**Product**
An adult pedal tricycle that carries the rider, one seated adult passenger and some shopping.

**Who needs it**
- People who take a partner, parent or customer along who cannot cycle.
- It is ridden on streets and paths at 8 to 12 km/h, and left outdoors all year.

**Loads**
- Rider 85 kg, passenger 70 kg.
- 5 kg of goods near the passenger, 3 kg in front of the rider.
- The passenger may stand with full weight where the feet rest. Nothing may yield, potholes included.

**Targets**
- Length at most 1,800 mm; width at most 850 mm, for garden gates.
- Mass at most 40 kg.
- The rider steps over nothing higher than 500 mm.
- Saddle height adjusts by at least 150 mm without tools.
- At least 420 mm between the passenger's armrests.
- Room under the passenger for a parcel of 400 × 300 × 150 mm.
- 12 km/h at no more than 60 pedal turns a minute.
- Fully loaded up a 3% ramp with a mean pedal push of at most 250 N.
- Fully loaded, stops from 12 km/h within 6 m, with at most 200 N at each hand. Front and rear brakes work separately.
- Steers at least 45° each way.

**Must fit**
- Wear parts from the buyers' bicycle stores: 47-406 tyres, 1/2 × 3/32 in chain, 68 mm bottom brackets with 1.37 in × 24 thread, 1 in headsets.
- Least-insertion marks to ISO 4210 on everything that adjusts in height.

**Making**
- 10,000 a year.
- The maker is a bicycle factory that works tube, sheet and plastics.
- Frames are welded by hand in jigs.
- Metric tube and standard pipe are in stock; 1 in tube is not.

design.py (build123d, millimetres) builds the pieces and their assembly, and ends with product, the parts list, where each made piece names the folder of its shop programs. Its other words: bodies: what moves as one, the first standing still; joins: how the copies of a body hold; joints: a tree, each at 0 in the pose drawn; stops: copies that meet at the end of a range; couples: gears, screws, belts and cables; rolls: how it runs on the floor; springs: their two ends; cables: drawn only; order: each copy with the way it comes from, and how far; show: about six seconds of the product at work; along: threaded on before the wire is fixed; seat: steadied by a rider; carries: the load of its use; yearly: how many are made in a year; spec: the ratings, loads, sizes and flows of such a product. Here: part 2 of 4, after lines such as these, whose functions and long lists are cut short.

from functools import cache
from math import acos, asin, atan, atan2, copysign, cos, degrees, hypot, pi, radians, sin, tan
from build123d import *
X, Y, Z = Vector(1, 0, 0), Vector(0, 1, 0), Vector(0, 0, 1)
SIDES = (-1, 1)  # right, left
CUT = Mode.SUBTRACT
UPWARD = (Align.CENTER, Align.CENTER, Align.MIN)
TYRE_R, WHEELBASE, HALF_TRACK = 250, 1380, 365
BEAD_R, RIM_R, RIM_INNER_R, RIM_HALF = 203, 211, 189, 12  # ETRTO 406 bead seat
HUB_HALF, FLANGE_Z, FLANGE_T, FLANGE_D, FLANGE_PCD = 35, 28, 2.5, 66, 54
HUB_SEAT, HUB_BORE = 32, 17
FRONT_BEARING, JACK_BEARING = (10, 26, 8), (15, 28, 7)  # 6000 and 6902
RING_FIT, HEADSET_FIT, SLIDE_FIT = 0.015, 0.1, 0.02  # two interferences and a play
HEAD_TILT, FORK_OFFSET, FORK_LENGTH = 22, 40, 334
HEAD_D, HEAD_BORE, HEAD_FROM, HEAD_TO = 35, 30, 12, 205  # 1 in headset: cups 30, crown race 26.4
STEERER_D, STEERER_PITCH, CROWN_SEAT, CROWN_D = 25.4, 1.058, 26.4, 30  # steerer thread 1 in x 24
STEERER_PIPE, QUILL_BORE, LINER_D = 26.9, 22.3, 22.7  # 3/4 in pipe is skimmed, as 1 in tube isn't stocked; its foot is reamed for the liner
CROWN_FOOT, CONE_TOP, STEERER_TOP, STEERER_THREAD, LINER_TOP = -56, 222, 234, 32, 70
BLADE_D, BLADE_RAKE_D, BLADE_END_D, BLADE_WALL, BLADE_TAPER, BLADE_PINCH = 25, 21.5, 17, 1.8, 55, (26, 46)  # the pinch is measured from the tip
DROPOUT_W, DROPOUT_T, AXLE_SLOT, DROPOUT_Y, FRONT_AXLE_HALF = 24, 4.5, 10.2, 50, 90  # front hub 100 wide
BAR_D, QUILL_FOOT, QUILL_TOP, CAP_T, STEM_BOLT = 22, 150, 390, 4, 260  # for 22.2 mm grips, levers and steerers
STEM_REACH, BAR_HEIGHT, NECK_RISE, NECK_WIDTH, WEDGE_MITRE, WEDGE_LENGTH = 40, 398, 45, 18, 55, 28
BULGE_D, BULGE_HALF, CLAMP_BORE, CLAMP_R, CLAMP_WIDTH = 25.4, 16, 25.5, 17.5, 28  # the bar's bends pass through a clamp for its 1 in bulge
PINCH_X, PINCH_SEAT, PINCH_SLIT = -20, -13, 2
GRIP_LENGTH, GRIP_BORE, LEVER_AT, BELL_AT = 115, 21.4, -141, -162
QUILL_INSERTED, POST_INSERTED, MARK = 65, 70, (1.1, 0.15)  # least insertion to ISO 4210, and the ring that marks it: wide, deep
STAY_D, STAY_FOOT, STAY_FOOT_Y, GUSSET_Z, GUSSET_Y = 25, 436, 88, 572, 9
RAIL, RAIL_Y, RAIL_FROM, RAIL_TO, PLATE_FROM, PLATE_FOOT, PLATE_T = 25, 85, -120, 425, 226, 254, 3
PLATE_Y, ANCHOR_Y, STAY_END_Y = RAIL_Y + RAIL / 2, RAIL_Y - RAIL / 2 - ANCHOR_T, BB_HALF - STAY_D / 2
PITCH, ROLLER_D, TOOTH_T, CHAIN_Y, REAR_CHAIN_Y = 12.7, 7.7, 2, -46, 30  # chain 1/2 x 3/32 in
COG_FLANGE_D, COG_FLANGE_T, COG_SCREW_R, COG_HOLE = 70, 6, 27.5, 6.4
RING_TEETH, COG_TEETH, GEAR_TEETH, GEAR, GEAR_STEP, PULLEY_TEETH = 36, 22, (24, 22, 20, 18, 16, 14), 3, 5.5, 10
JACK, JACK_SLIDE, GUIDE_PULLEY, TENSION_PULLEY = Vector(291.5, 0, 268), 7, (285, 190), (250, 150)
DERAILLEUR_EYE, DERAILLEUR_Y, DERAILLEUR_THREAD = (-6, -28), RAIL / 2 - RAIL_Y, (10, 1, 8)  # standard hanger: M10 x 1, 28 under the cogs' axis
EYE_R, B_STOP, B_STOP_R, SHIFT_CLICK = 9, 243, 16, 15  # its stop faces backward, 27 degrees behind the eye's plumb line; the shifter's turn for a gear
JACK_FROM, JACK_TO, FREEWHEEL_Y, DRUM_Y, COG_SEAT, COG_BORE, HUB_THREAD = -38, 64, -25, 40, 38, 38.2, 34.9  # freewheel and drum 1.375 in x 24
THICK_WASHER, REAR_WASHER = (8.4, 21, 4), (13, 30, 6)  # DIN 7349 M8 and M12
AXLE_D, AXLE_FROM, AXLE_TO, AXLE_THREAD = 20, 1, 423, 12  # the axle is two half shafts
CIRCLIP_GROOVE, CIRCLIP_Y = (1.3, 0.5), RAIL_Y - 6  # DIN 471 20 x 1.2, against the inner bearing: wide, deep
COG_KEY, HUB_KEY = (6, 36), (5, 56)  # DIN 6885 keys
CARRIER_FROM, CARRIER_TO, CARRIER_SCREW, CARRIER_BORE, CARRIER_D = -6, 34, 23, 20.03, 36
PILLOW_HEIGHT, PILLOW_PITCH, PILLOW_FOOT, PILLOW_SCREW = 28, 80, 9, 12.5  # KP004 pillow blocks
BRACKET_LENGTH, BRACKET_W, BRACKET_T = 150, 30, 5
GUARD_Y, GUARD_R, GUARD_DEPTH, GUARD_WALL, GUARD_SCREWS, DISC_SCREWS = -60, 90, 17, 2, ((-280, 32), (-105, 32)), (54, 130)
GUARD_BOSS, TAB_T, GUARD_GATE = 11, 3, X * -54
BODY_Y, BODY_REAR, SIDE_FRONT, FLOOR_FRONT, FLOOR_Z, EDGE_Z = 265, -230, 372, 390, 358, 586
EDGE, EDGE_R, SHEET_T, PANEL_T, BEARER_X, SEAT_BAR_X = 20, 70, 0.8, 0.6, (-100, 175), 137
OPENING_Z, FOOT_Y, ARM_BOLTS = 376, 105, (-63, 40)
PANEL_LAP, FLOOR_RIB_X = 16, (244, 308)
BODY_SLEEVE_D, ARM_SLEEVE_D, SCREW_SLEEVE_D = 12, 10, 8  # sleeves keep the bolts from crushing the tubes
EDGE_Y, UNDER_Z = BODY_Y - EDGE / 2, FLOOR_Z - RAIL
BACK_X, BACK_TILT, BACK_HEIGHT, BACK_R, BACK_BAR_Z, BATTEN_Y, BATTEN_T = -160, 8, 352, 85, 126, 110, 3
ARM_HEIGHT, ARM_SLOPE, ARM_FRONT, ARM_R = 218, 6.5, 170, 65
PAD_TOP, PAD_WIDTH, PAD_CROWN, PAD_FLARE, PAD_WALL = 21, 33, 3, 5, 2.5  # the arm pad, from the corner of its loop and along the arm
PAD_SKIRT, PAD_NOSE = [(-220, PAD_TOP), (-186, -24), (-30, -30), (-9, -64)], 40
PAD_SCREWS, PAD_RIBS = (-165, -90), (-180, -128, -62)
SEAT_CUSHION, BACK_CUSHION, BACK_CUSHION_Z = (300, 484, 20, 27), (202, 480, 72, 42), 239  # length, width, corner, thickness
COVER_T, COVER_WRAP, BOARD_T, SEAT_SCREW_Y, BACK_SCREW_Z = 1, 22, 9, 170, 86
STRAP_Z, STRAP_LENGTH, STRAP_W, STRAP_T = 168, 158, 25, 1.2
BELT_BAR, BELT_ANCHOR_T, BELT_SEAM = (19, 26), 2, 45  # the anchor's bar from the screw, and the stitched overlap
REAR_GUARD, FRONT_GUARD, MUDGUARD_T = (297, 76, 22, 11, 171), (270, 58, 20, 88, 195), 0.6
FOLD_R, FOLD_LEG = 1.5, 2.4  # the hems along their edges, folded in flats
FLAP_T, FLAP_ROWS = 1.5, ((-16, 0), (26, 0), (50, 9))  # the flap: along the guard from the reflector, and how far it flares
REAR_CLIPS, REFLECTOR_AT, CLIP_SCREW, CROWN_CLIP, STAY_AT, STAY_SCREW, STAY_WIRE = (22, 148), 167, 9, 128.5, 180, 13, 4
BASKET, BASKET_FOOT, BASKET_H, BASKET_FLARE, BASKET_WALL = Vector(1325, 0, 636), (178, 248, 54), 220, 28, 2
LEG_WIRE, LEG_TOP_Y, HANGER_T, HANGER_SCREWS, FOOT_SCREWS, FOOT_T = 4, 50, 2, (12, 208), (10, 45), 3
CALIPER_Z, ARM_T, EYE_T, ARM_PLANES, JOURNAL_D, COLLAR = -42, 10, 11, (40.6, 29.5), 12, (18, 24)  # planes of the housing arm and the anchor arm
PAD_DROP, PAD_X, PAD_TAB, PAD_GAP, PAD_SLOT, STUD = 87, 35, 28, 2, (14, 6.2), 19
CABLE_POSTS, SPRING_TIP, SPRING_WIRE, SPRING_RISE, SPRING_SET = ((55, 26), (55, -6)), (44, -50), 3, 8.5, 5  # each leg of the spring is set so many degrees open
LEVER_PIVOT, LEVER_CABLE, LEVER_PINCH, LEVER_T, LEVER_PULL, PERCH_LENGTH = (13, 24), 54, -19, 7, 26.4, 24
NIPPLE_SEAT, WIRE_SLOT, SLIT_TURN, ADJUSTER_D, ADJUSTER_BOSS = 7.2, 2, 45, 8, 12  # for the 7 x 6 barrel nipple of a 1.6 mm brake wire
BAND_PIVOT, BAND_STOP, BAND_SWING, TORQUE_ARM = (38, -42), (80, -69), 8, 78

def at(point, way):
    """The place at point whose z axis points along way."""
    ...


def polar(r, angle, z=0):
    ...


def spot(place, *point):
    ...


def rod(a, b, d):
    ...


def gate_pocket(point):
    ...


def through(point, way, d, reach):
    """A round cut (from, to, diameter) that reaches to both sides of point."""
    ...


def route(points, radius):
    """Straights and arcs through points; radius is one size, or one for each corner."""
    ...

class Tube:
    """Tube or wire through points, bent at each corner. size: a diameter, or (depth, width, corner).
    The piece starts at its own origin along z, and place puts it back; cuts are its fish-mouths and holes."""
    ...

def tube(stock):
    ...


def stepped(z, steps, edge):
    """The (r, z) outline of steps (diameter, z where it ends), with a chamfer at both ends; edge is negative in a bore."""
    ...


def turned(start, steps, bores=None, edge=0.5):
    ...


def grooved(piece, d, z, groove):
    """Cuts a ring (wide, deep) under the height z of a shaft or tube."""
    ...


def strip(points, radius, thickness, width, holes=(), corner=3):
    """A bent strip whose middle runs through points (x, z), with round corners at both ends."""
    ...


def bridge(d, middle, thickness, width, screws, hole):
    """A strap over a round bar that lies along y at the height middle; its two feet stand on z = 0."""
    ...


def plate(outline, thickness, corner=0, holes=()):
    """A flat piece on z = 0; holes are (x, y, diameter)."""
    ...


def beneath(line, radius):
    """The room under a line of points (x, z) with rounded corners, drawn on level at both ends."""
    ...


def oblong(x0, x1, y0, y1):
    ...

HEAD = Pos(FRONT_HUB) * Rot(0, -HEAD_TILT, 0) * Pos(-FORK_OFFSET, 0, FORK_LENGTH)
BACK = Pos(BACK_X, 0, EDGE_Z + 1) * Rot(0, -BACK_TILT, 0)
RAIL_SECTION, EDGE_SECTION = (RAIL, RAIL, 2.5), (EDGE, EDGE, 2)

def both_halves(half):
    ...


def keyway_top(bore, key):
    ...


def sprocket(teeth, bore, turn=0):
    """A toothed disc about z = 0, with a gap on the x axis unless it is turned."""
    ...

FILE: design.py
def make_freewheel_cogs():
    with BuildPart() as part:
        add(turned(27.1, [(46.5, 59.4)], [(42.1, 59.4)], 0))
        for k, teeth in enumerate(GEAR_TEETH):
            with Locations((0, 0, -CHAIN_Y + (k - GEAR) * GEAR_STEP)):
                add(sprocket(teeth, 44))
    return part.part


HANGER, KNEE = JACK + Vector(DERAILLEUR_EYE[0], DERAILLEUR_Y, DERAILLEUR_EYE[1]), Vector(30, -40)

def make_derailleur():
    """Bolt, stop tab, knuckles and parallelogram, from the hanger's outer face."""
    tab = Vector(B_STOP_R - 3.5, -2).rotate(Axis.Z, B_STOP)
    with BuildPart() as part:
        add([rod(Z * -DERAILLEUR_THREAD[2], Z * 0, DERAILLEUR_THREAD[0]), rod(Z * 0, Z * 20, 24), rod(tab - Z * 5, tab + Z * 8, 4), rod(KNEE + Z * 18, KNEE - Z * 8, 34)])
        with BuildSketch(Plane.XY.offset(2)):
            SlotArc(Edge.make_three_point_arc((0, 0), (22, -15), KNEE), 22)
        extrude(amount=15)
        add([rod((-8, -4, z), (-24, -12, z), d) for z, d in ((4, 4), (13, 8))])  # limit screw and cable adjuster
        add(rod(*through(KNEE, Z, 20.1, 20)), mode=CUT)
    return part.part


def make_derailleur_cage():
    eye, cage = Vector(HANGER.X, HANGER.Z), CHAIN_Y - DERAILLEUR_Y
    guide, tension = Vector(GUIDE_PULLEY) - eye, Vector(TENSION_PULLEY) - eye
    with BuildPart() as part:
        with BuildSketch(Plane.XY.offset(4.5 - cage), Plane.XY.offset(-6.5 - cage)):
            SlotCenterPoint((guide + tension) / 2, guide, 18)
            SlotCenterPoint((guide + KNEE) / 2, guide, 22)
        extrude(amount=2)
        add([rod(KNEE + Z * 20, KNEE - Z * (cage - 6), 20), *(rod(pin - Z * (cage + 6), pin - Z * (cage - 6), 6) for pin in (guide, tension))])
    return part.part


def make_pulley():
    with BuildPart() as part:
        add(sprocket(PULLEY_TEETH, 6.1))
        add(turned(-4.4, [(14, 4.4)], [(6.1, 4.4)], 0))
    return part.part


def key_floor(shaft, key):
    return shaft / 2 - key[0] / 2 - 0.5


KEYWAYS = [(AXLE_D, COG_KEY, REAR_CHAIN_Y + (CARRIER_FROM + CARRIER_TO) / 2), (HUB_BORE, HUB_KEY, HALF_TRACK)]


def make_half_shaft():
    """The left one carries the cog; the right one idles, so that the wheels can differ in a bend."""
    with BuildPart() as part:
        steps = [(AXLE_D, HALF_TRACK - HUB_HALF), (HUB_BORE - SLIDE_FIT, HALF_TRACK + HUB_HALF - 1), (AXLE_THREAD, AXLE_TO)]
        add(grooved(turned(AXLE_FROM, steps, edge=1.2), AXLE_D, CIRCLIP_Y, CIRCLIP_GROOVE))
        for shaft, key, z in KEYWAYS:
            with BuildSketch(Plane.YZ.offset(key_floor(shaft, key))), Locations((0, z)):
                SlotOverall(key[1], key[0], rotation=90)
            extrude(amount=key[0], mode=CUT)
    return part.part


def make_circlip():
    with BuildPart() as part:
        add(ring(AXLE_D - 2 * CIRCLIP_GROOVE[1], 25, 1.2))
        Box(20, 3, 3, align=(Align.MIN, Align.CENTER, Align.CENTER), mode=CUT)
    return part.part


def parallel_key(key):
    with BuildPart() as part:
        with BuildSketch(Plane.YZ):
            SlotOverall(key[1], key[0], rotation=90)
        extrude(amount=key[0])
    return part.part


def make_cog_carrier():
    with BuildPart() as part:
        add(turned(CARRIER_FROM, [(COG_SEAT, TOOTH_T / 2 + COG_FLANGE_T), (40, 13), (CARRIER_D, CARRIER_TO)], [(CARRIER_BORE, CARRIER_TO)]))
        Box(keyway_top(AXLE_D, COG_KEY), COG_KEY[0], 2 * CARRIER_TO, align=(Align.MIN, Align.CENTER, Align.CENTER), mode=CUT)
        add(rod((0, 0, CARRIER_SCREW), (0, 21, CARRIER_SCREW), 6), mode=CUT)
    return part.part


def make_pillow_block():
    with BuildPart() as part:
        with BuildSketch():
            Circle(25)
            Polygon(*oblong(-50, 50, PILLOW_HEIGHT - PILLOW_FOOT, PILLOW_HEIGHT), align=None)
            Polygon(*oblong(-25, 25, 0, PILLOW_HEIGHT), align=None)
            Circle(14.05, mode=CUT)
        extrude(amount=10, both=True)
        add([rod((0, 0, s * 4), (0, 0, s * 11), 36) for s in SIDES], mode=CUT)
        add([rod(*through((s * PILLOW_PITCH / 2, PILLOW_HEIGHT, 0), Y, 10, 12)) for s in SIDES], mode=CUT)
    return part.part


def make_pillow_ring():
    with BuildPart() as part:
        add(turned(-6, [(31, -4.1), (28, 4.1), (31, 17)], [(AXLE_D, 17)], 0))
        add(rod((0, 0, PILLOW_SCREW), (0, -16, PILLOW_SCREW), 5), mode=CUT)
    return part.part


def axle_bracket(top):
    """An open U from the pillow block's foot up to the tube above it, with holes for two weld nuts in its floor."""
    x, floor = (BRACKET_LENGTH - BRACKET_T) / 2, PILLOW_HEIGHT + BRACKET_T / 2
    holes = [through((s * PILLOW_PITCH / 2, 0, floor), Z, 10.5, BRACKET_T) for s in SIDES]
    return strip([(-x, top - TYRE_R), (-x, floor), (x, floor), (x, top - TYRE_R)], 2 * BRACKET_T, BRACKET_T, BRACKET_W, holes, (BRACKET_W - RAIL) / 2)


def make_axle_bracket(): return axle_bracket(UNDER_Z)
def make_centre_bracket(): return axle_bracket(UNDER_Z - RAIL)


def guard_body(inset):
    """The chain guard's outer form, or its hollow, above the rim."""
    with BuildPart() as part:
        with BuildSketch() as outline:
            with BuildLine():
                add(route([(0, GUARD_R), (-190, GUARD_R), (-298, 60), (-298, 20), (0, 20)], [300, 18, 18]))
                Line((0, 20), (0, GUARD_R))
            make_face()
            Circle(GUARD_R)
            fillet(outline.vertices().sort_by_distance((-GUARD_R, 20))[0], 15)
            if inset:
                offset(amount=-inset)
        extrude(amount=GUARD_DEPTH - inset, dir=Z)
        draft(part.faces().filter_by(lambda f: abs(f.normal_at().Z) < 0.1), Plane.XY, 3)
        fillet(part.edges().group_by(Axis.Z)[-1], 5 - inset)
    return part.part


def make_chain_guard():
    inside = GUARD_DEPTH - GUARD_WALL
    disc_screws = [polar(DISC_SCREWS[0], DISC_SCREWS[1] + turn) for turn in (0, 180)]
    with BuildPart() as part:
        add(guard_body(0))
        add(guard_body(GUARD_WALL), mode=CUT)
        with BuildSketch():
            Polygon((-320, -100), (30, -100), (30, 45), (-262, 45), (-262, 100), (-320, 100), align=None)
        extrude(amount=inside, mode=CUT)  # the chain's ways in and out
        Cylinder(46, 2 * GUARD_DEPTH, mode=CUT)
        for boss, length, d in [(Vector(GUARD_SCREWS[1]), GUARD_BOSS, 4.2), *((p, 6, 2.9) for p in disc_screws)]:
            add(Solid.make_cone(d + 0.2, d + 0.4, length, Plane(boss + Z * (inside - length))))
            add(rod(boss, boss + Z * (inside + (d < 4) * GUARD_WALL), 0.8 * d), mode=CUT)
        with Locations(GUARD_SCREWS[0]):
            Hole(2.75)
    return part.part


def make_guard_disc():
    with BuildPart() as part:
        with BuildSketch(Plane.XZ):
            Polygon((36, 0), (62, 0), (62, 1.2), (61, 2), (44, 2), (41, 3), (37, 3), align=None)
        revolve(axis=Axis.Z)
        with PolarLocations(DISC_SCREWS[0], 2, DISC_SCREWS[1]):
            Hole(1.6)
        add(gate_pocket(GUARD_GATE), mode=CUT)
    return part.part


def make_guard_tab():
    """Stands on the lower stay; its foot points along x."""
    height = GUARD_SCREWS[0][1] - STAY_D / 2
    return strip([(30, TAB_T / 2), (TAB_T / 2, TAB_T / 2), (TAB_T / 2, height + 8)], 1.5 * TAB_T, TAB_T, 16, [through((0, 0, height), X, 5.5, 4)], 5)


# ---------------------------------------------------------------- Fork and steering

DROPOUT = Vector(FORK_OFFSET, 0, -FORK_LENGTH)
BLADE_Y, BLADE_SHOULDER, BLADE_KNEE = DROPOUT_Y + DROPOUT_T / 2, Vector(2, 48, -58), Vector(10, 0, -228)
BLADE_WAY, BLADE_TIP = (DROPOUT - BLADE_KNEE).normalized(), 10
BLADES = [Tube([(0, 0, -20), BLADE_SHOULDER - Y * (1 - s) * BLADE_SHOULDER.Y, BLADE_KNEE + Y * s * BLADE_Y, DROPOUT + BLADE_WAY * BLADE_TIP + Y * s * BLADE_Y],
               BLADE_D, BLADE_WALL, [50, 190], [(Z * 10, Z * -70, CROWN_D)]) for s in SIDES]
BAR_CLAMP = Vector(STEM_REACH, 0, BAR_HEIGHT)
QUILL_PLAY = QUILL_BORE - BAR_D
CALIPER_HOLE = through(Z * CALIPER_Z, X, 8.2, CROWN_D)
CROWN = Tube([Z * CROWN_FOOT, Z * 0], CROWN_D, 1.5, cuts=[CALIPER_HOLE])
LINER = Tube([Z * CROWN_FOOT, Z * LINER_TOP], LINER_D, 2.35, cuts=[CALIPER_HOLE])  # turned from the lower stays' tube; backs the steerer where it is bent most
STEM = HEAD * Pos(X * -QUILL_PLAY / 2)  # the wedge presses the quill against the back of the steerer
CLAMP_PLACE = STEM * Pos(BAR_CLAMP) * Rot(0, -NECK_RISE, 0) * Rot(90, 0, 0)  # x runs up the stem's neck, z along the bar
BAR_MIDDLE = spot(CLAMP_PLACE, Y * (CLAMP_BORE - BULGE_D) / 2)
BAR_POINTS = [Vector(0, 57, 0), Vector(-10, 130, 158), Vector(-116, 314, 136)]  # from the clamp to the left end
HANDLEBAR = Tube([BAR_MIDDLE + Vector(p.X, s * p.Y, p.Z) for s in SIDES for p in BAR_POINTS[::s]], BAR_D, 2, 45)
QUILL = Tube([Z * QUILL_FOOT, Z * QUILL_TOP], BAR_D, 2.5, mitres=(WEDGE_MITRE, 0))
WEDGE = Tube([Z * (QUILL_FOOT - WEDGE_LENGTH), Z * QUILL_FOOT], BAR_D, mitres=(0, WEDGE_MITRE), cuts=[through(Z * QUILL_FOOT, Z, 8, WEDGE_LENGTH)])
WEDGE_SHIFT = Vector(QUILL_PLAY, 0, QUILL_PLAY * tan(radians(WEDGE_MITRE)))  # drawn up its slant until it jams
FISH_MOUTH = (*(spot(CLAMP_PLACE.inverse() * STEM, Z * z) for z in (QUILL_TOP + 10, QUILL_TOP - 50)), BAR_D)

CLAMP_HOLE, PINCH_THREAD = through(Z * 0, Z, CLAMP_BORE, CLAMP_WIDTH), ((PINCH_X, 0), (PINCH_X, CLAMP_R), 8)
PINCH_FACE, PINCH_HOLE = ((PINCH_X, -CLAMP_R), (PINCH_X, PINCH_SEAT), 17), ((PINCH_X, -CLAMP_R), (PINCH_X, -PINCH_SLIT / 2), 8.5)

def stem_forging():
    """A ring for the bar, a neck to the quill, and under it the lip for the pinch bolt."""
    lip = PINCH_X - 9
    with BuildPart() as part:
        with BuildSketch():
            Circle(CLAMP_R)
        extrude(amount=CLAMP_WIDTH / 2, taper=7)
        fillet(part.edges().group_by(Axis.Z)[-1], 2)
        with BuildSketch() as neck:
            Polygon((0, CLAMP_R - 0.5), (-36, 14), (-51, PINCH_SLIT), (lip, PINCH_SLIT), (lip, PINCH_SEAT - 2), (0, PINCH_SEAT - 2), align=None)
            fillet(neck.vertices().filter_by(lambda v: v.X < 0), 4)
        with BuildPart():
            extrude(neck.sketch, NECK_WIDTH / 2, dir=Z, taper=5)
            fillet(edges().group_by(Axis.Z)[-1], 3)
        mirror(about=Plane.XY)
    return part.part


def make_stem_head():
    with BuildPart() as part:
        add(stem_forging())
        add([rod(*hole) for hole in (FISH_MOUTH, CLAMP_HOLE, PINCH_THREAD, PINCH_FACE, PINCH_HOLE)], mode=CUT)
        Box(STEM_REACH, PINCH_SLIT, CLAMP_WIDTH, align=(Align.MAX, Align.CENTER, Align.CENTER), mode=CUT)
    return part.part


def bar_end(s):
    """x runs outward along the grip, y forward."""
    corner, end = (Vector(p.X, s * p.Y, p.Z) for p in BAR_POINTS[1:])
    out = (end - corner).normalized()
    return Plane(BAR_MIDDLE + end, x_dir=out, z_dir=out.cross(Vector(1, 0, -0.25))).location


GRIPS = [bar_end(s) for s in SIDES]
PERCHES = [grip * Pos(X * LEVER_AT) for grip in GRIPS]


def blade_bore(d):
    """The wall thickens as the tube is swaged down."""
    return (d * d - 4 * (BLADE_D - BLADE_WALL) * BLADE_WALL) ** 0.5


def dropout():
    """A blade's end, pressed flat and slotted for the axle; z points to the tip, x square to the flat."""
    flat, pinch = BLADE_PINCH
    with BuildPart() as part:
        with BuildSketch(Plane.XZ):
            Polygon((0, 0), (DROPOUT_W / 2, 0), (DROPOUT_W / 2, 4 - flat), (BLADE_END_D / 2, -pinch), (blade_bore(BLADE_END_D) / 2, -pinch), (0, -flat), align=None)
        revolve(axis=Axis.Z)
        with BuildSketch(Plane.XZ):
            cheek = [(DROPOUT_T / 2, 0), (DROPOUT_T / 2, -flat), (BLADE_END_D / 2 + 1, -pinch)]
            Polygon(*cheek, *[(-x, z) for x, z in cheek[::-1]], align=None)
        extrude(amount=DROPOUT_W, both=True, mode=Mode.INTERSECT)
        with BuildSketch(Plane.YZ):
            SlotCenterToCenter(2 * BLADE_TIP, AXLE_SLOT, rotation=90)
        extrude(amount=DROPOUT_T, both=True, mode=CUT)
    return part.part


def fork_blade(blade):
    """It tapers above and below the bend that gives the rake."""
    *_, upper, rake, lower = route(blade.points, blade.radius).order_edges()
    start, way, across = upper @ (1 - BLADE_TAPER / upper.length), lower % 1, spot(blade.place.inverse(), Y) - blade.place.inverse().position
    with BuildPart() as part:
        add(tube(blade))
        split(bisect_by=Plane(start, z_dir=upper % 0), keep=Keep.BOTTOM)
        for a, b, wide, narrow in ((start, rake @ 0, BLADE_D, BLADE_RAKE_D), (rake @ 1, lower @ 1 - way * BLADE_PINCH[1], BLADE_RAKE_D, BLADE_END_D)):
            add(Solid.make_cone(wide / 2, narrow / 2, (b - a).length, Plane(a, z_dir=b - a)))
            add(Solid.make_cone(blade_bore(wide) / 2, blade_bore(narrow) / 2, (b - a).length, Plane(a, z_dir=b - a)), mode=CUT)
        with BuildSketch(Plane(rake @ 0, z_dir=rake % 0)):
            Circle(BLADE_RAKE_D / 2)
            Circle(blade_bore(BLADE_RAKE_D) / 2, mode=CUT)
        sweep(path=rake)
        add(Plane(lower @ 1, x_dir=across - way * across.dot(way), z_dir=way) * dropout())
    return part.part


def make_right_blade(): return fork_blade(BLADES[0])
def make_left_blade(): return fork_blade(BLADES[1])
def make_crown(): return tube(CROWN)
def make_steerer_liner(): return tube(LINER)
def make_quill(): return grooved(tube(QUILL), BAR_D, QUILL_INSERTED, MARK)
def make_stem_wedge(): return tube(WEDGE)
def make_stem_cap(): return turned(0, [(BAR_D, CAP_T)], [(9, CAP_T)], 0)


def make_handlebar():
    middle = HANDLEBAR.place.inverse() * at(BAR_MIDDLE, Y)
    with BuildPart() as part:
        add(tube(HANDLEBAR))
        for inside, outside, mode in ((BAR_D, BULGE_D, Mode.ADD), (BAR_D - 2 * HANDLEBAR.wall, BAR_D, CUT)):
            with BuildSketch(middle * Plane.XZ.location):
                Polygon(*both_halves([(0, BULGE_HALF + 6), (inside / 2, BULGE_HALF + 6), (outside / 2, BULGE_HALF)]), align=None)
            revolve(axis=Axis(middle), mode=mode)
    return part.part


def make_steerer():
    with BuildPart() as part:
        with BuildSketch(Plane.XZ):
            seat = stepped(0, [(CROWN_SEAT + HEADSET_FIT, 6), (STEERER_D, STEERER_TOP)], 0)
            reamed = (LINER_D - RING_FIT) / 2
            Polygon((reamed, CROWN_FOOT), (STEERER_PIPE / 2, CROWN_FOOT), (STEERER_PIPE / 2, -2), *seat, (QUILL_BORE / 2, STEERER_TOP),
                    (QUILL_BORE / 2, LINER_TOP), (reamed, LINER_TOP), align=None)
        revolve(axis=Axis.Z)
        chamfer(part.edges().group_by(Axis.Z)[-1].sort_by(SortBy.RADIUS)[-1], 0.4)
        add(rod(*CALIPER_HOLE), mode=CUT)
    return part.part


def make_head_cup():
    """Its shoulder lies on the end of the head tube; the balls run in the recess."""
    return turned(-9, [(HEAD_BORE, 0), (40, 10)], [(27, 6), (36.1, 10)], 0.5)


def make_crown_race(): return turned(0, [(36, HEAD_FROM - 6)], [(CROWN_SEAT, HEAD_FROM - 6)], 0.3)
def make_head_cone(): return turned(HEAD_TO + 6, [(36, CONE_TOP)], [(STEERER_D, CONE_TOP)], 0.3)


def make_grip():
    with BuildPart() as part:
        ribs = [step for z in range(16 - GRIP_LENGTH, -5, 10) for step in ((31, z), (29.6, z + 1.5))]
        add(turned(-GRIP_LENGTH, [(34, 5 - GRIP_LENGTH), *ribs, (31, 3)], edge=1.5))
        add(rod(Z * -GRIP_LENGTH, Z * 0, GRIP_BORE), mode=CUT)
    return part.part


def make_bell():
    with BuildPart() as part:
        with BuildSketch(Plane.XZ) as dome:
            Polygon(*oblong(0, 24, 15, 36), align=None)
            fillet(dome.vertices().sort_by(Axis((0, 0, 0), (1, 1, 0)))[-1], 15)
        revolve(axis=Axis.Z)
        add([rod(Z * 0, Z * 38, 8), rod(X * -6, X * 6, 28), rod((0, -15, 19), (12, -40, 19), 6)])
        add(rod(X * -6, X * 6, BAR_D), mode=CUT)
    return part.part


SHIFTER_PIVOT = Vector(-6, 0, 33)


def make_shifter():
    with BuildPart() as part:
        with BuildSketch(Plane.XY.offset(13)), Locations((-12, 14)):
            SlotOverall(58, 38, rotation=110)
        extrude(amount=15)
        fillet(part.edges().group_by(Axis.Z)[-1], 7)
        add([rod(Z * 0, Z * 16, 12), rod(X * -7, X * 7, 30), rod(SHIFTER_PIVOT - Z * 10, SHIFTER_PIVOT, 6)])
        add(rod(X * -7, X * 7, BAR_D), mode=CUT)
    return part.part


def make_shifter_lever():
    with BuildPart() as part:
        add([rod(Z * -4.9, Z * 0, 22), rod((0, -7, -1), (4, -27, 1), 7)])
        add(rod(Z * -5, Z * 0, 6.1), mode=CUT)
    return part.part


# ---------------------------------------------------------------- Brakes

LEVER_POCKET = LEVER_T + 1
PERCH_HALF = LEVER_POCKET / 2 + 2.8
PERCH_HOLES = [(*LEVER_PIVOT, 5.3), (PERCH_LENGTH / 2, LEVER_PINCH, 5.5)]


ADJUSTER_SEAT, ADJUSTER_HOLE = Vector(-ADJUSTER_BOSS, LEVER_CABLE), Vector(4, LEVER_CABLE)


def perch_moulding():
    """A split ring on the bar, with two cheeks for the lever and a boss for the adjuster; the wire is swung in through the slot in front."""
    with BuildPart() as part:
        with BuildSketch():
            Polygon((0, -26), (PERCH_LENGTH, -26), (PERCH_LENGTH, 34), (14, LEVER_CABLE + 9), (0, LEVER_CABLE + 9), align=None)
        extrude(amount=PERCH_HALF, both=True, taper=2)
        add([rod(X * 0.5, X * (PERCH_LENGTH - 0.5), BAR_D + 7), rod(ADJUSTER_SEAT, ADJUSTER_HOLE, 2 * ADJUSTER_D)])
        add([rod(X * -1, X * 30, BAR_D), rod(ADJUSTER_SEAT, ADJUSTER_HOLE, ADJUSTER_D - 1.5)], mode=CUT)
        with BuildSketch(Plane.YZ.offset(ADJUSTER_HOLE.X)), Locations((44.5, 0)):
            Rectangle(60, LEVER_POCKET)
        extrude(amount=PERCH_LENGTH, mode=CUT)
        with Locations((PERCH_LENGTH / 2, -20)):
            Box(PERCH_LENGTH + 2, 20, 3, mode=CUT)
        with Locations((0, LEVER_CABLE + 10)):
            Box(2 * ADJUSTER_BOSS, 20, WIRE_SLOT, mode=CUT)
        for x, y, d in PERCH_HOLES:
            add(rod(*through((x, y, 0), Z, d, PERCH_HALF)), mode=CUT)
    return part.part


def make_lever_perch():
    with BuildPart() as part:
        add(perch_moulding())
        add(rod(ADJUSTER_SEAT, ADJUSTER_HOLE, ADJUSTER_D), mode=CUT)
    return part.part


def make_lever_adjuster():
    """Thread, lock ring and a socket for the 5 mm housing; once the wire is in, its slot is turned away from the perch's."""
    with BuildPart() as part:
        add(turned(-15, [(ADJUSTER_D, 0), (15, 3), (10.5, 15)], [(2.5, 6), (5.2, 15)], 0.3))
        Box(10, WIRE_SLOT, 30, align=(Align.MIN, Align.CENTER, Align.CENTER), mode=CUT)
    return part.part


LEVER_NIPPLE = Y * (LEVER_CABLE - LEVER_PIVOT[1])
LEVER_HOLES = [(0, 0, 5.2), (0, LEVER_NIPPLE.Y, NIPPLE_SEAT)]


def lever_forging():
    """Drawn about its pivot; at rest its head lies against the perch's wall."""
    top = LEVER_NIPPLE.Y + 8
    with BuildPart() as part:
        with BuildSketch() as head:
            Polygon((-7, -7), (4, -7), (20, 8), (44, 20), (44, 31), (23, 30), (7, top), (-9, top), (-9, 12), align=None)
            fillet(head.vertices().group_by(Axis.Y)[0], 6)
            fillet(head.vertices().filter_by(lambda v: v.Y > 5), 2.5)
        extrude(amount=LEVER_T / 2, both=True, taper=3)
        for x, y, thick, high in ((34, 23, 5.5, 2.8), (50, 27.5, 5.7, 5.2), (78, 35, 3.3, 7), (106, 46, 3, 7), (121, 56, 3.4, 6.5), (126, 61, 2, 3)):
            with BuildSketch(Plane.YZ.offset(x)), Locations((y, 0)):
                Ellipse(thick, high)
        loft()
    return part.part


def make_brake_lever():
    """The nipple slides in with its wire in the slot of one cheek; the wire then swings round in the slit between the cheeks."""
    with BuildPart() as part:
        add(lever_forging())
        add([rod(*through((x, y, 0), Z, d, LEVER_T)) for x, y, d in LEVER_HOLES], mode=CUT)
        with Locations(LEVER_NIPPLE):
            Box(WIRE_SLOT, 20, LEVER_T, align=(Align.CENTER, Align.MIN, Align.MIN), mode=CUT)
        with Locations(Pos(LEVER_NIPPLE) * Rot(0, 0, SLIT_TURN)):
            Box(50, 20, WIRE_SLOT, align=(Align.CENTER, Align.MIN, Align.CENTER), mode=CUT)
    return part.part


ARMS = [(1, CABLE_POSTS[0], PAD_X - ARM_PLANES[0]), (-1, CABLE_POSTS[1], PAD_X - ARM_PLANES[1])]  # the pad's side, the cable's post, and how far pad and cable lie off the arm
PAD_SEATS, SEAT_CUTTER = (PAD_TAB - 5, PAD_TAB + ARM_T + 5), 10  # where the cutter passes the pad's boss


@cache
def arm_forging(s, post, reach):
    """One arm of the side-pull brake about its bolt; it arches round mudguard and tyre."""
    inner, outer, foot = PAD_TAB - 2, PAD_TAB + ARM_T + 2, -PAD_DROP - 11
    corners = [(0, -11), (34, -28), (34, -58), (inner, -74), (inner, foot), (outer, foot), (outer, -74), (54, -52), (54, -16), (0, 11)]
    with BuildPart() as part:
        with BuildSketch() as outline:
            with BuildLine():
                add(route([(s * x, y) for x, y in corners], [26, 12, 8, 3, 3, 8, 15, 46]))
                Line(corners[0], corners[-1])
            make_face()
            SlotCenterPoint(Vector(post) / 2, post, 18)
            Circle(14)
            fillet(outline.vertices().filter_by(lambda v: Vector(v).length < 25 and abs(v.Y) > 0.1), 3)
        extrude(amount=ARM_T / 2, dir=Z)
        draft(part.faces().filter_by(lambda f: abs(f.normal_at().Z) < 0.1), Plane.XY, 3)
        fillet(part.edges().group_by(Axis.Z)[-1], 1.5)
        mirror(about=Plane.XY)
        with BuildSketch():
            Circle(12)
        extrude(amount=EYE_T / 2 + 1, both=True, taper=3)
        with BuildSketch():
            with Locations((s * (inner + outer) / 2, -PAD_DROP)):
                RectangleRounded(outer - inner, 22, 3)
            if s > 0:
                with Locations(post):
                    Circle(7)
        extrude(amount=copysign(abs(reach) + 7, reach), taper=3)
    return part.part


def arm_holes(s, post, reach):
    """For the journal, the cable's adjuster or anchor bolt, and the spring."""
    cable = through((*post, reach), Y, 6, 12) if s > 0 else through(post, Z, 6.2, ARM_T)
    return through(Z * 0, Z, JOURNAL_D, EYE_T), cable, through((s * SPRING_TIP[0], SPRING_TIP[1]), Z, SPRING_WIRE + 0.5, ARM_T)


def caliper_arm(s, post, reach):
    """The eye is faced; the pad sits between two flats, in a slot that sets its height."""
    with BuildPart() as part:
        add(arm_forging(s, post, reach))
        add([rod(Z * t * EYE_T / 2, Z * t * EYE_T, 28) for t in SIDES], mode=CUT)
        with BuildSketch(), Locations(*((s * x, -PAD_DROP - 5) for x in PAD_SEATS)):
            SlotCenterToCenter(30, SEAT_CUTTER, rotation=90)
        extrude(amount=2 * ARM_T, both=True, mode=CUT)
        with BuildSketch(Plane.YZ), Locations((-PAD_DROP, reach)):
            SlotOverall(*PAD_SLOT)
        extrude(amount=s * PAD_SEATS[1], mode=CUT)
        add([rod(*hole) for hole in arm_holes(s, post, reach)], mode=CUT)
    return part.part


def make_housing_arm(): return caliper_arm(*ARMS[0])
def make_anchor_arm(): return caliper_arm(*ARMS[1])


SPRING_Z, JOURNAL_END = sum(COLLAR) / 2, ARM_PLANES[0] + EYE_T / 2 + 0.2
BOLT_TIP, BOLT_STEPS = -31, [(8, COLLAR[0]), (24, COLLAR[1]), (JOURNAL_D - 0.06, JOURNAL_END), (8, JOURNAL_END + THICK_WASHER[2] + 11)]
CALIPER_SPRING = Tube([(s * x, y, z) for s, plane in zip(SIDES, ARM_PLANES[::-1])
                       for x, y, z in [(*SPRING_TIP, plane + 4), (*SPRING_TIP, SPRING_Z), (SPRING_TIP[0], -12, SPRING_Z), (16, SPRING_RISE, SPRING_Z)][::-s]], SPRING_WIRE, radius=[4.5, 15, 6, 6, 15, 4.5])


def make_caliper_spring(): return tube(CALIPER_SPRING)


def make_caliper_bolt():
    """The arms turn on its journal; the slot across its collar holds the spring's middle and so centres the brake."""
    with BuildPart() as part:
        add(turned(BOLT_TIP, BOLT_STEPS, edge=0.6))
        with Locations((0, SPRING_RISE - SPRING_WIRE / 2, SPRING_Z)):
            Box(30, 10, SPRING_WIRE + 0.1, align=(Align.CENTER, Align.MIN, Align.CENTER), mode=CUT)
    return part.part


def make_brake_pad():
    with BuildPart() as part:
        Box(40, 8, PAD_TAB - RIM_HALF - PAD_GAP, align=UPWARD)
        fillet(part.edges().filter_by(Axis.Z), 3)
        add(rod(Z * 0, Z * -STUD, 6))
    return part.part


def make_crown_washer():
    """Hollowed to sit on the round crown."""
    with BuildPart() as part:
        add(turned(10, [(20, COLLAR[0])], [(8.4, COLLAR[0])], 0))
        add(rod(*through(Y * 0, Y, CROWN_D, 15)), mode=CUT)
    return part.part


def make_cable_adjuster(): return turned(-18, [(6, 0), (10, 3), (8, 14)], [(2.2, 4), (5.2, 14)], 0.2)
def make_anchor_bolt(): return turned(-STUD, [(6, 0), (12, 5)], edge=0.6)


def make_brake_drum():
    return turned(DRUM_Y, [(84, JACK_TO - 4)], [(HUB_THREAD, JACK_TO - 4)], 0)


def make_brake_cover():
    """Encloses band and return spring; it has a boss that is clamped on the spindle, a flat torque arm, and a socket for the housing.
    Drawn from the right, so it reaches along -z."""
    pivot, stop = Vector(BAND_PIVOT), Vector(*BAND_STOP, -ANCHOR_Y - 2)
    with BuildPart() as part:
        with BuildSketch(Plane.XY.offset(-ANCHOR_Y)):
            Circle(49)
            with Locations(pivot):
                Circle(15)
        extrude(amount=ANCHOR_Y - DRUM_Y + 2)
        with BuildSketch(Plane.XY.offset(-ANCHOR_Y)):
            SlotCenterPoint((pivot + BAND_STOP) / 2, pivot, 18)
            SlotCenterPoint((TORQUE_ARM / 2, 0), (0, 0), 24)
        extrude(amount=3)
        add(rod(*through(stop, X, 10, 8)))
        add(rod(Z * 0, Z * (3 - ANCHOR_Y), 94), mode=CUT)
        add(rod(Z * -JACK_TO, Z * -ANCHOR_Y, 19))
        add([rod(Z * 0, Z * -PLATE_Y, JACK_BEARING[0] + 0.1), rod(*through((TORQUE_ARM, 0, -ANCHOR_Y), Z, 8.5, 5)), rod(*through(stop, X, 2.2, 12)), rod(stop, stop + X * 12, 5.2)], mode=CUT)
        add(rod(pivot - Z * ANCHOR_Y, pivot - Z * (ANCHOR_Y + 4.2), 8))
        add(rod(pivot - Z * (ANCHOR_Y + 4.2), pivot - Z * (ANCHOR_Y + 6), 12))
        for turn, s in ((0, -1), (BAND_SWING, 1)):
            stop = pivot + Vector(s * 8, -11).rotate(Axis.Z, turn)
            add(rod(stop - Z * JACK_TO, stop - Z * (ANCHOR_Y + 4), 4))
    return part.part


def make_brake_arm():
    with BuildPart() as part:
        with BuildSketch(Plane.XY.offset(0.1)):
            SlotCenterPoint((0, -15), (0, 0), 12)
            Circle(4.05, mode=CUT)
        extrude(amount=4)
    return part.part


# ---------------------------------------------------------------- Body

FLOOR_MID, FLOOR_Y, INNER_Y = FLOOR_Z - RAIL / 2, BODY_Y - RAIL / 2, BODY_Y - EDGE
EDGE_MID, ARM_Z = EDGE_Z - EDGE / 2, EDGE_Z + EDGE / 2
FLOOR_ENDS = (BODY_REAR + RAIL / 2, FLOOR_FRONT - RAIL / 2)
FLOOR_SIDE = Tube([(x, FLOOR_Y, FLOOR_MID) for x in FLOOR_ENDS], RAIL_SECTION, 1.2, mitres=(-45, 45), toward=Y)
FLOOR_END = Tube([(0, s * FLOOR_Y, FLOOR_MID) for s in SIDES], RAIL_SECTION, 1.2, mitres=(-45, 45))
FLOOR_BEARER = Tube([(0, s * (BODY_Y - RAIL), FLOOR_MID) for s in SIDES], RAIL_SECTION, 1.5, cuts=[through((0, s * RAIL_Y, FLOOR_MID), Z, BODY_SLEEVE_D + 0.1, RAIL) for s in SIDES])
FLOOR_RIB = Tube([(0, s * (BODY_Y - RAIL), FLOOR_MID) for s in SIDES], (15, RAIL, 2), 1.2)  # under the footwell, across the frame's rails
EDGING = Tube([(BODY_REAR + EDGE / 2, 0, FLOOR_Z), (BODY_REAR + EDGE / 2, 0, EDGE_MID), (SIDE_FRONT - EDGE / 2, 0, EDGE_MID), (SIDE_FRONT - EDGE / 2, 0, FLOOR_Z)],
              EDGE_SECTION, 1.2, EDGE_R, [through((x, 0, EDGE_MID), Z, ARM_SLEEVE_D + 0.1, EDGE) for x in ARM_BOLTS])
SEAT_BAR = Tube([(0, s * INNER_Y, EDGE_MID) for s in SIDES], EDGE_SECTION, 1.2, cuts=[through((0, s * SEAT_SCREW_Y, EDGE_MID), Z, SCREW_SLEEVE_D + 0.1, EDGE) for s in SIDES])
SILL_Z, JAMB_Y = OPENING_Z + EDGE / 2, INNER_Y - EDGE / 2
OPENING_SILL = Tube([(SEAT_BAR_X, s * JAMB_Y, SILL_Z) for s in SIDES], EDGE_SECTION, 1.2, mitres=(45, -45), toward=Z)

OPENING_JAMB = Tube([(0, JAMB_Y, SILL_Z), (0, JAMB_Y, EDGE_Z - EDGE)], EDGE_SECTION, 1.2, mitres=(-45, 0), toward=Y)

SILL_FOOT = Tube([(SEAT_BAR_X, 0, FLOOR_Z + SHEET_T), (SEAT_BAR_X, 0, OPENING_Z)], 14, 1.5)
BODY_SLEEVE, ARM_SLEEVE = Tube([(0, 0, 0), Z * RAIL], BODY_SLEEVE_D, 1.5), Tube([(0, 0, 0), Z * EDGE], ARM_SLEEVE_D, 1.5)
SCREW_SLEEVE = Tube([(0, 0, 0), Z * EDGE], SCREW_SLEEVE_D, 1.2)
STRAP_SCREWS = [Vector(EDGE / 2, s * EDGE_Y, STRAP_Z) for s in SIDES]
STRAPS = [Plane(p, x_dir=(0, -s, -1), z_dir=X).location for s, p in zip(SIDES, STRAP_SCREWS)]  # on the backrest
BACK_HOOP = Tube([(0, s * EDGE_Y, z) for s in SIDES for z in (0, BACK_HEIGHT)[::-s]], EDGE_SECTION, 1.2, BACK_R, [through(p, X, SCREW_SLEEVE_D + 0.1, 25) for p in STRAP_SCREWS])
BACK_BAR = Tube([(0, s * INNER_Y, BACK_BAR_Z) for s in SIDES], EDGE_SECTION, 1.2)
ARM_ROOT, ARM_WAY = spot(BACK, Z * ARM_HEIGHT), X.rotate(Axis.Y, ARM_SLOPE)
ARM_CORNER = ARM_ROOT + ARM_WAY * ((ARM_FRONT - ARM_ROOT.X) / ARM_WAY.X)
PAD_PLACE = Pos(ARM_CORNER) * Rot(0, ARM_SLOPE, 0)
ARM_HOLES = [*(through((x, 0, ARM_Z), Z, ARM_SLEEVE_D + 0.1, EDGE) for x in ARM_BOLTS),
             *(through(spot(PAD_PLACE, X * x), Y.cross(ARM_WAY), SCREW_SLEEVE_D + 0.1, EDGE) for x in PAD_SCREWS)]
ARM_LOOP = Tube([ARM_ROOT + ARM_WAY * 7, ARM_CORNER, (ARM_FRONT, 0, ARM_Z), (BACK_X + 7, 0, ARM_Z)], EDGE_SECTION, 1.2, ARM_R, ARM_HOLES)
ARM_FACE = Plane(ARM_LOOP.place.inverse() * BACK * Pos(X * EDGE / 2) * Rot(0, 90, 0))  # where both ends meet the hoop


def make_floor_side(): return tube(FLOOR_SIDE)
def make_floor_end(): return tube(FLOOR_END)
def make_floor_bearer(): return tube(FLOOR_BEARER)
def make_floor_rib(): return tube(FLOOR_RIB)
def make_edging(): return tube(EDGING)
def make_seat_bar(): return tube(SEAT_BAR)
def make_opening_sill(): return tube(OPENING_SILL)
def make_opening_jamb(): return tube(OPENING_JAMB)
def make_sill_foot(): return tube(SILL_FOOT)
def make_body_sleeve(): return tube(BODY_SLEEVE)
def make_arm_sleeve(): return tube(ARM_SLEEVE)
def make_screw_sleeve(): return tube(SCREW_SLEEVE)
def make_back_hoop(): return tube(BACK_HOOP)
def make_back_bar(): return tube(BACK_BAR)


def make_arm_loop():
    with BuildPart() as part:
        add(tube(ARM_LOOP))
        split(bisect_by=ARM_FACE)
    return part.part


def make_floor_sheet():
    """Laps the floor frame all round, and is notched for the feet of the edging."""
    rear, front, notch, lap = BODY_REAR + EDGE + 3, SIDE_FRONT - EDGE - 3, INNER_Y - 1, BODY_Y - 4
    half = [(BODY_REAR + 4, notch), (rear, notch), (rear, lap), (front, lap), (front, notch), (FLOOR_FRONT - 4, notch)]
    return plate(both_halves(half), SHEET_T, 3, [(x, s * RAIL_Y, 9) for x in BEARER_X for s in SIDES])


def make_side_panel():
    """Laps the edging and the floor frame, just short of their outer edges."""
    with BuildPart() as part:
        with BuildSketch() as outline:
            Polygon(*oblong(BODY_REAR + 4, SIDE_FRONT - 4, -PANEL_LAP, EDGE_Z - FLOOR_Z - 4), align=None)
            fillet(outline.vertices().group_by(Axis.Y)[-1], EDGE_R + EDGE / 2 - 4)
            fillet(outline.vertices().group_by(Axis.Y)[0], 2)
        extrude(amount=PANEL_T)
    return part.part


def make_back_panel():
    """Laps the floor's end and the outside of both edgings, round their bends as far as the backrest."""
    centre, r, turn = Vector(EDGE_R + EDGE / 2, EDGE_Z - FLOOR_Z - EDGE_R - EDGE / 2), EDGE_R + (EDGE + PANEL_T) / 2, 84
    knee = centre + Vector(-r, r * tan(radians(turn / 2)))
    end = centre + polar(r, 180 - turn) + polar(4, 90 - turn)
    return strip([(knee.X, -PANEL_LAP), (knee.X, knee.Y), (end.X, end.Y)], r, PANEL_T, 2 * (BODY_Y - 4), corner=3)


def make_back_batten():
    ends = [z - BACK_CUSHION_Z for z in (BACK_BAR_Z + EDGE / 2, BACK_HEIGHT - EDGE / 2)]
    return plate(oblong(*ends, -12.5, 12.5), BATTEN_T, 2, [(s * BACK_SCREW_Z, 0, 4.5) for s in SIDES])


def arm_pad_form(inset):
    """The arm pad's outside, or its hollow: a crowned section with flaring sides follows the loop round its bend."""
    path, half, shoulder = route([X * (PAD_SKIRT[0][0] - 5), Z * 0, (Z * -80).rotate(Axis.Y, -ARM_SLOPE)], ARM_R), PAD_WIDTH / 2, PAD_TOP - PAD_CROWN
    foot = Vector(half, shoulder) + polar(55, PAD_FLARE - 90)
    with BuildPart() as part:
        with BuildSketch(Plane(path @ 0, x_dir=Y, z_dir=X)) as section:
            with BuildLine():
                ThreePointArc((-half, shoulder), (0, PAD_TOP), (half, shoulder))
                Polyline((half, shoulder), foot, (-foot.X, foot.Y), (-half, shoulder))
            make_face()
            fillet(section.vertices().group_by(Axis.Y)[-1], 5)
            if inset:
                offset(amount=-inset)
        sweep(path=path)
    return part.part


def under_arm_pad(): return beneath([*PAD_SKIRT, (PAD_NOSE, PAD_SKIRT[-1][1])], [3, 28, 12])


def make_arm_pad():
    """A shell with a slanted tail, whose skirt draws in toward the nose; notched ribs straddle the tube, and two bosses take the screws."""
    with BuildPart() as inside:
        with BuildSketch(Plane.XY.offset(PAD_TOP)), Locations(*((x, 0) for x in PAD_RIBS)):
            Rectangle(1.6, 2 * PAD_WIDTH)
        extrude(amount=-PAD_TOP, taper=0.6)
        with BuildSketch(Plane.YZ):
            Polygon((-EDGE / 2, EDGE / 2), (-EDGE / 2 - 1, -EDGE / 2), (EDGE / 2 + 1, -EDGE / 2), (EDGE / 2, EDGE / 2), align=None)
        extrude(amount=PAD_SKIRT[0][0], dir=X, mode=CUT)
        add([Solid.make_cone(4.2, 4.4, EDGE / 2, Plane((x, 0, EDGE / 2))) for x in PAD_SCREWS])
    with BuildPart() as part:
        add(arm_pad_form(0))
        add([arm_pad_form(PAD_WALL) - inside.part, under_arm_pad()], mode=CUT)
        add([rod((x, 0, 0), (x, 0, PAD_TOP - 2), 3.4) for x in PAD_SCREWS], mode=CUT)
    return part.part


def cushion_block(size, inset, low):
    """A cushion's form, inset all round, from the height low."""
    length, width, corner, thickness = size
    with BuildPart() as part:
        with BuildSketch(Plane.XY.offset(low)):
            RectangleRounded(length - 2 * inset, width - 2 * inset, corner - inset)
        extrude(amount=thickness - inset - low)
        fillet(part.edges().group_by(Axis.Z)[-1], thickness / 2 - inset)
    return part.part


def hem(size, inset=0):
    """The opening that the cover leaves under the board."""
    wrap = COVER_WRAP + inset
    with BuildSketch() as opening:
        RectangleRounded(size[0] - 2 * wrap, size[1] - 2 * wrap, max(size[2] - wrap, 6 - inset))
    return opening.sketch


def cover(size):
    """Vinyl, drawn over the foam and stapled under the board."""
    with BuildPart() as part:
        add(cushion_block(size, 0, 0))
        add(cushion_block(size, COVER_T, COVER_T), mode=CUT)
        with BuildSketch():
            add(hem(size))
        extrude(amount=COVER_T, mode=CUT)
    return part.part


def board(size, screws):
    x, y = size[0] / 2 - COVER_T, size[1] / 2 - COVER_T
    return plate(oblong(-x, x, -y, y), BOARD_T, size[2] - COVER_T, [(*p, 3) for p in screws])


SEAT_SCREWS = [(s * SEAT_BAR_X, t * SEAT_SCREW_Y) for s in SIDES for t in SIDES]
BACK_SCREWS = [(s * BACK_SCREW_Z, t * BATTEN_Y) for s in SIDES for t in SIDES]


def make_seat_board(): return board(SEAT_CUSHION, SEAT_SCREWS)
def make_back_board(): return board(BACK_CUSHION, BACK_SCREWS)
def make_seat_foam(): return cushion_block(SEAT_CUSHION, COVER_T, COVER_T + BOARD_T)
def make_back_foam(): return cushion_block(BACK_CUSHION, COVER_T, COVER_T + BOARD_T)
def make_seat_cover(): return cover(SEAT_CUSHION)
def make_back_cover(): return cover(BACK_CUSHION)


def buckle(): return plate(oblong(-21, 21, -STRAP_W / 2 - 3, STRAP_W / 2 + 3), 7, 6, [(10, 0, 10)])


def make_belt_anchor():
    with BuildPart() as part:
        add(plate([(-9, -9), (10, -17.5), (BELT_BAR[1], -17.5), (BELT_BAR[1], 17.5), (10, 17.5), (-9, 9)], BELT_ANCHOR_T, 5, [(0, 0, 5.5)]))
        with BuildSketch(), Locations((BELT_BAR[0] - 2, 0)):
            RectangleRounded(4, STRAP_W + 2, 1)
        extrude(amount=BELT_ANCHOR_T, mode=CUT)
    return part.part


def strap(length):
    """Its end goes through the anchor's slot and round the bar, and is stitched back on itself."""
    (near, far), top = BELT_BAR, STRAP_T + BELT_ANCHOR_T
    with BuildPart() as part:
        with BuildSketch(Plane.XZ):
            Polygon((near - STRAP_T, 0), (length, 0), (length, STRAP_T), (far + 6 + BELT_SEAM, STRAP_T), (far + 6 + BELT_SEAM, 2 * STRAP_T), (far + 6, 2 * STRAP_T),
                    (far, top + STRAP_T), (near - STRAP_T, top + STRAP_T), align=None)
            Polygon((near, STRAP_T), (far + 5, STRAP_T), (far, top), (near, top), align=None, mode=CUT)
        extrude(amount=STRAP_W / 2, both=True)
    return part.part


def make_short_belt():
    with BuildPart() as part:
        add([strap(STRAP_LENGTH), Pos(STRAP_LENGTH + 5, 0, -3) * buckle()])
    return part.part


def make_long_belt():
    """Hangs from the hoop like the short one, and is long enough to go round the passenger."""
    seat = STRAPS[0].inverse() * Pos(-6, 0, 1) * Rot(0, 0, 90)
    hanging, lying = strap(185), seat * strip([(-70, 0), (230, 0), (230, 7), (-30, 7)], 3, STRAP_T, STRAP_W, corner=0)
    with BuildPart() as part:
        add([hanging, lying, seat * Pos(-35, 0, 3.5) * Rot(0, 0, 180) * buckle()])
        loft([hanging.faces().sort_by(Axis.X)[-1], lying.faces().filter_by(lambda f: f.area < 50).sort_by_distance(spot(seat, X * -70))[0]])
    return part.part


# ---------------------------------------------------------------- Mudguards and basket

REAR_GUARD_HOLES = [(angle, s * CLIP_SCREW) for angle in REAR_CLIPS for s in SIDES] + [(REFLECTOR_AT, 0)]  # angle, and offset along the guard
FRONT_GUARD_HOLES = [(CROWN_CLIP, 0), *((STAY_AT, s * STAY_SCREW) for s in SIDES)]


def guard_middle(size):
    return (size[3] + size[4]) / 2


def guard_hole(size, angle, x):
    place = Rot(0, guard_middle(size) - angle, 0)
    return spot(place, x, 0, size[0] + 2), spot(place, x, 0, size[0] - 4), 5.5


def channel(width, corner, thickness):
    """The section of a mudguard: its crown is at x = 0."""
    with BuildSketch() as section:
        with Locations((-2 * corner, 0)):
            RectangleRounded(4 * corner, width, corner)
            RectangleRounded(4 * corner - 2 * thickness, width - 2 * thickness, corner - thickness, mode=CUT)
        split(bisect_by=Plane.YZ.offset(-corner))
    return section.sketch


def mudguard(size, holes):
    """A channel bent round the y axis, its middle on z; both edges are turned back on the outside, as open hems."""
    radius, width, corner, start, end = size
    with BuildPart() as part:
        with BuildSketch(Plane.XY.rotated((0, -90 - (end - start) / 2, 0))):
            with Locations((radius - corner, width / 2 - MUDGUARD_T + FOLD_R)):
                RegularPolygon(FOLD_R, 6, major_radius=False)
                RegularPolygon(FOLD_R - MUDGUARD_T, 6, major_radius=False, mode=CUT)
                Rectangle(2 * FOLD_R, 2 * FOLD_R, align=(Align.MIN, Align.CENTER), mode=CUT)
                Polygon(*oblong(0, FOLD_LEG, FOLD_R - MUDGUARD_T, FOLD_R), align=None)
            mirror(about=Plane.XZ)
            with Locations((radius, 0)):
                add(channel(width, corner, MUDGUARD_T))
        revolve(axis=Axis.Y, revolution_arc=end - start)
        add([rod(*guard_hole(size, *hole)) for hole in holes], mode=CUT)
    return part.part


def make_mud_flap():
    """Cups the tail of a rear mudguard, under the reflector."""
    _, width, corner, _, _ = REAR_GUARD
    with BuildPart() as part:
        for along, flare in FLAP_ROWS:
            with BuildSketch(Plane((-along, 0, FLAP_T + flare), x_dir=Z, z_dir=X)):
                add(channel(width + 2 * FLAP_T, corner + FLAP_T, FLAP_T))
        loft(ruled=True)
        add(rod(*through(Z * 0, Z, 5.5, 3)), mode=CUT)
    return part.part


def make_rear_mudguard(): return mudguard(REAR_GUARD, REAR_GUARD_HOLES)
def make_front_mudguard(): return mudguard(FRONT_GUARD, FRONT_GUARD_HOLES)


CLIP_TOP, CLIP_REACH = REAR_GUARD[0] - MUDGUARD_T - 0.4, HALF_TRACK - BODY_Y - PANEL_T


def make_mudguard_clip():
    """From the side panel, under the mudguard's skirt and up to its crown."""
    return strip([(1, -50), (1, -28), (CLIP_REACH - 25.4, -28), (CLIP_REACH - 11.4, -1), (CLIP_REACH + 10, -1)], 3, 2, 30, [through((CLIP_REACH, s * CLIP_SCREW, 0), Z, 5.5, 4) for s in SIDES])


def make_crown_clip():
    """Hangs the front mudguard on the back of the caliper's bolt."""
    lean, x = CROWN_CLIP - 90 - HEAD_TILT, -COLLAR[0] - 1
    foot = Pos(DROPOUT - Z * CALIPER_Z) * Rot(0, -lean, 0) * Pos(Z * (FRONT_GUARD[0] + 1))
    screw, toe = foot.position, spot(foot, X * -9)
    points = [(x, 11), (x, screw.Z + (x - screw.X) * tan(radians(lean))), (toe.X, toe.Z)]
    return strip(points, 3, 2, 20, [through((x, 0, 0), X, 8.2, 3), (spot(foot, Z * 3), spot(foot, Z * -3), 5.5)])


def make_stay_clip(): return bridge(STAY_WIRE, STAY_WIRE / 2, 1, 14, STAY_SCREW, 5.5)


def axle_wire(d, y, straight, onward, radii):
    """A wire with a closed eye on each end of the front axle; onward is the left half of the rest."""
    hook = FRONT_BEARING[0] / 2 + d / 2 + 0.2
    half = [(hook - d - 0.2, y, hook), (-hook, y, hook), (-hook, y, -hook), (hook, y, -hook), (hook, y, straight), *onward]
    return Tube([(x, s * across, z) for s in SIDES for x, across, z in half[::-s]], d, radius=[*[hook] * 3, *radii, *radii[::-1], *[hook] * 3])


AXLE_NUT_Y = DROPOUT_Y + DROPOUT_T + 2
STAY_Y = AXLE_NUT_Y + 8.4 + STAY_WIRE / 2  # the wires lie outside the nuts that hold the wheel
LEG_Y, LEG_TOP = STAY_Y + (STAY_WIRE + LEG_WIRE) / 2 + 2, BASKET.Z - BASKET_WALL - LEG_WIRE / 2 - TYRE_R
MUDGUARD_STAY = axle_wire(STAY_WIRE, STAY_Y, 30, [(0, 33, FRONT_GUARD[0] + STAY_WIRE / 2)], [20, 20])
BASKET_LEGS = axle_wire(LEG_WIRE, LEG_Y, 60, [(6, LEG_TOP_Y, LEG_TOP), (-100, LEG_TOP_Y, LEG_TOP)], [30, 12, 12])
BASKET_LEAN = degrees(atan(BASKET_FLARE / BASKET_H))
BASKET_BACK = Pos(-BASKET_FOOT[0] / 2, 0, 0) * Rot(0, -BASKET_LEAN, 0)  # on the basket: z runs up the outside of its back wall
HANGER_HOLES = [(spot(BASKET_BACK, -5, s * HANGER_SCREWS[0], HANGER_SCREWS[1]), spot(BASKET_BACK, 5, s * HANGER_SCREWS[0], HANGER_SCREWS[1]), 5.5) for s in SIDES]
FOOT_HOLES = [(FOOT_SCREWS[0], s * FOOT_SCREWS[1], 5.5) for s in SIDES]
HANGER_EYE = spot(HEAD, Z * (CONE_TOP + HANGER_T / 2))


def make_mudguard_stay(): return tube(MUDGUARD_STAY)
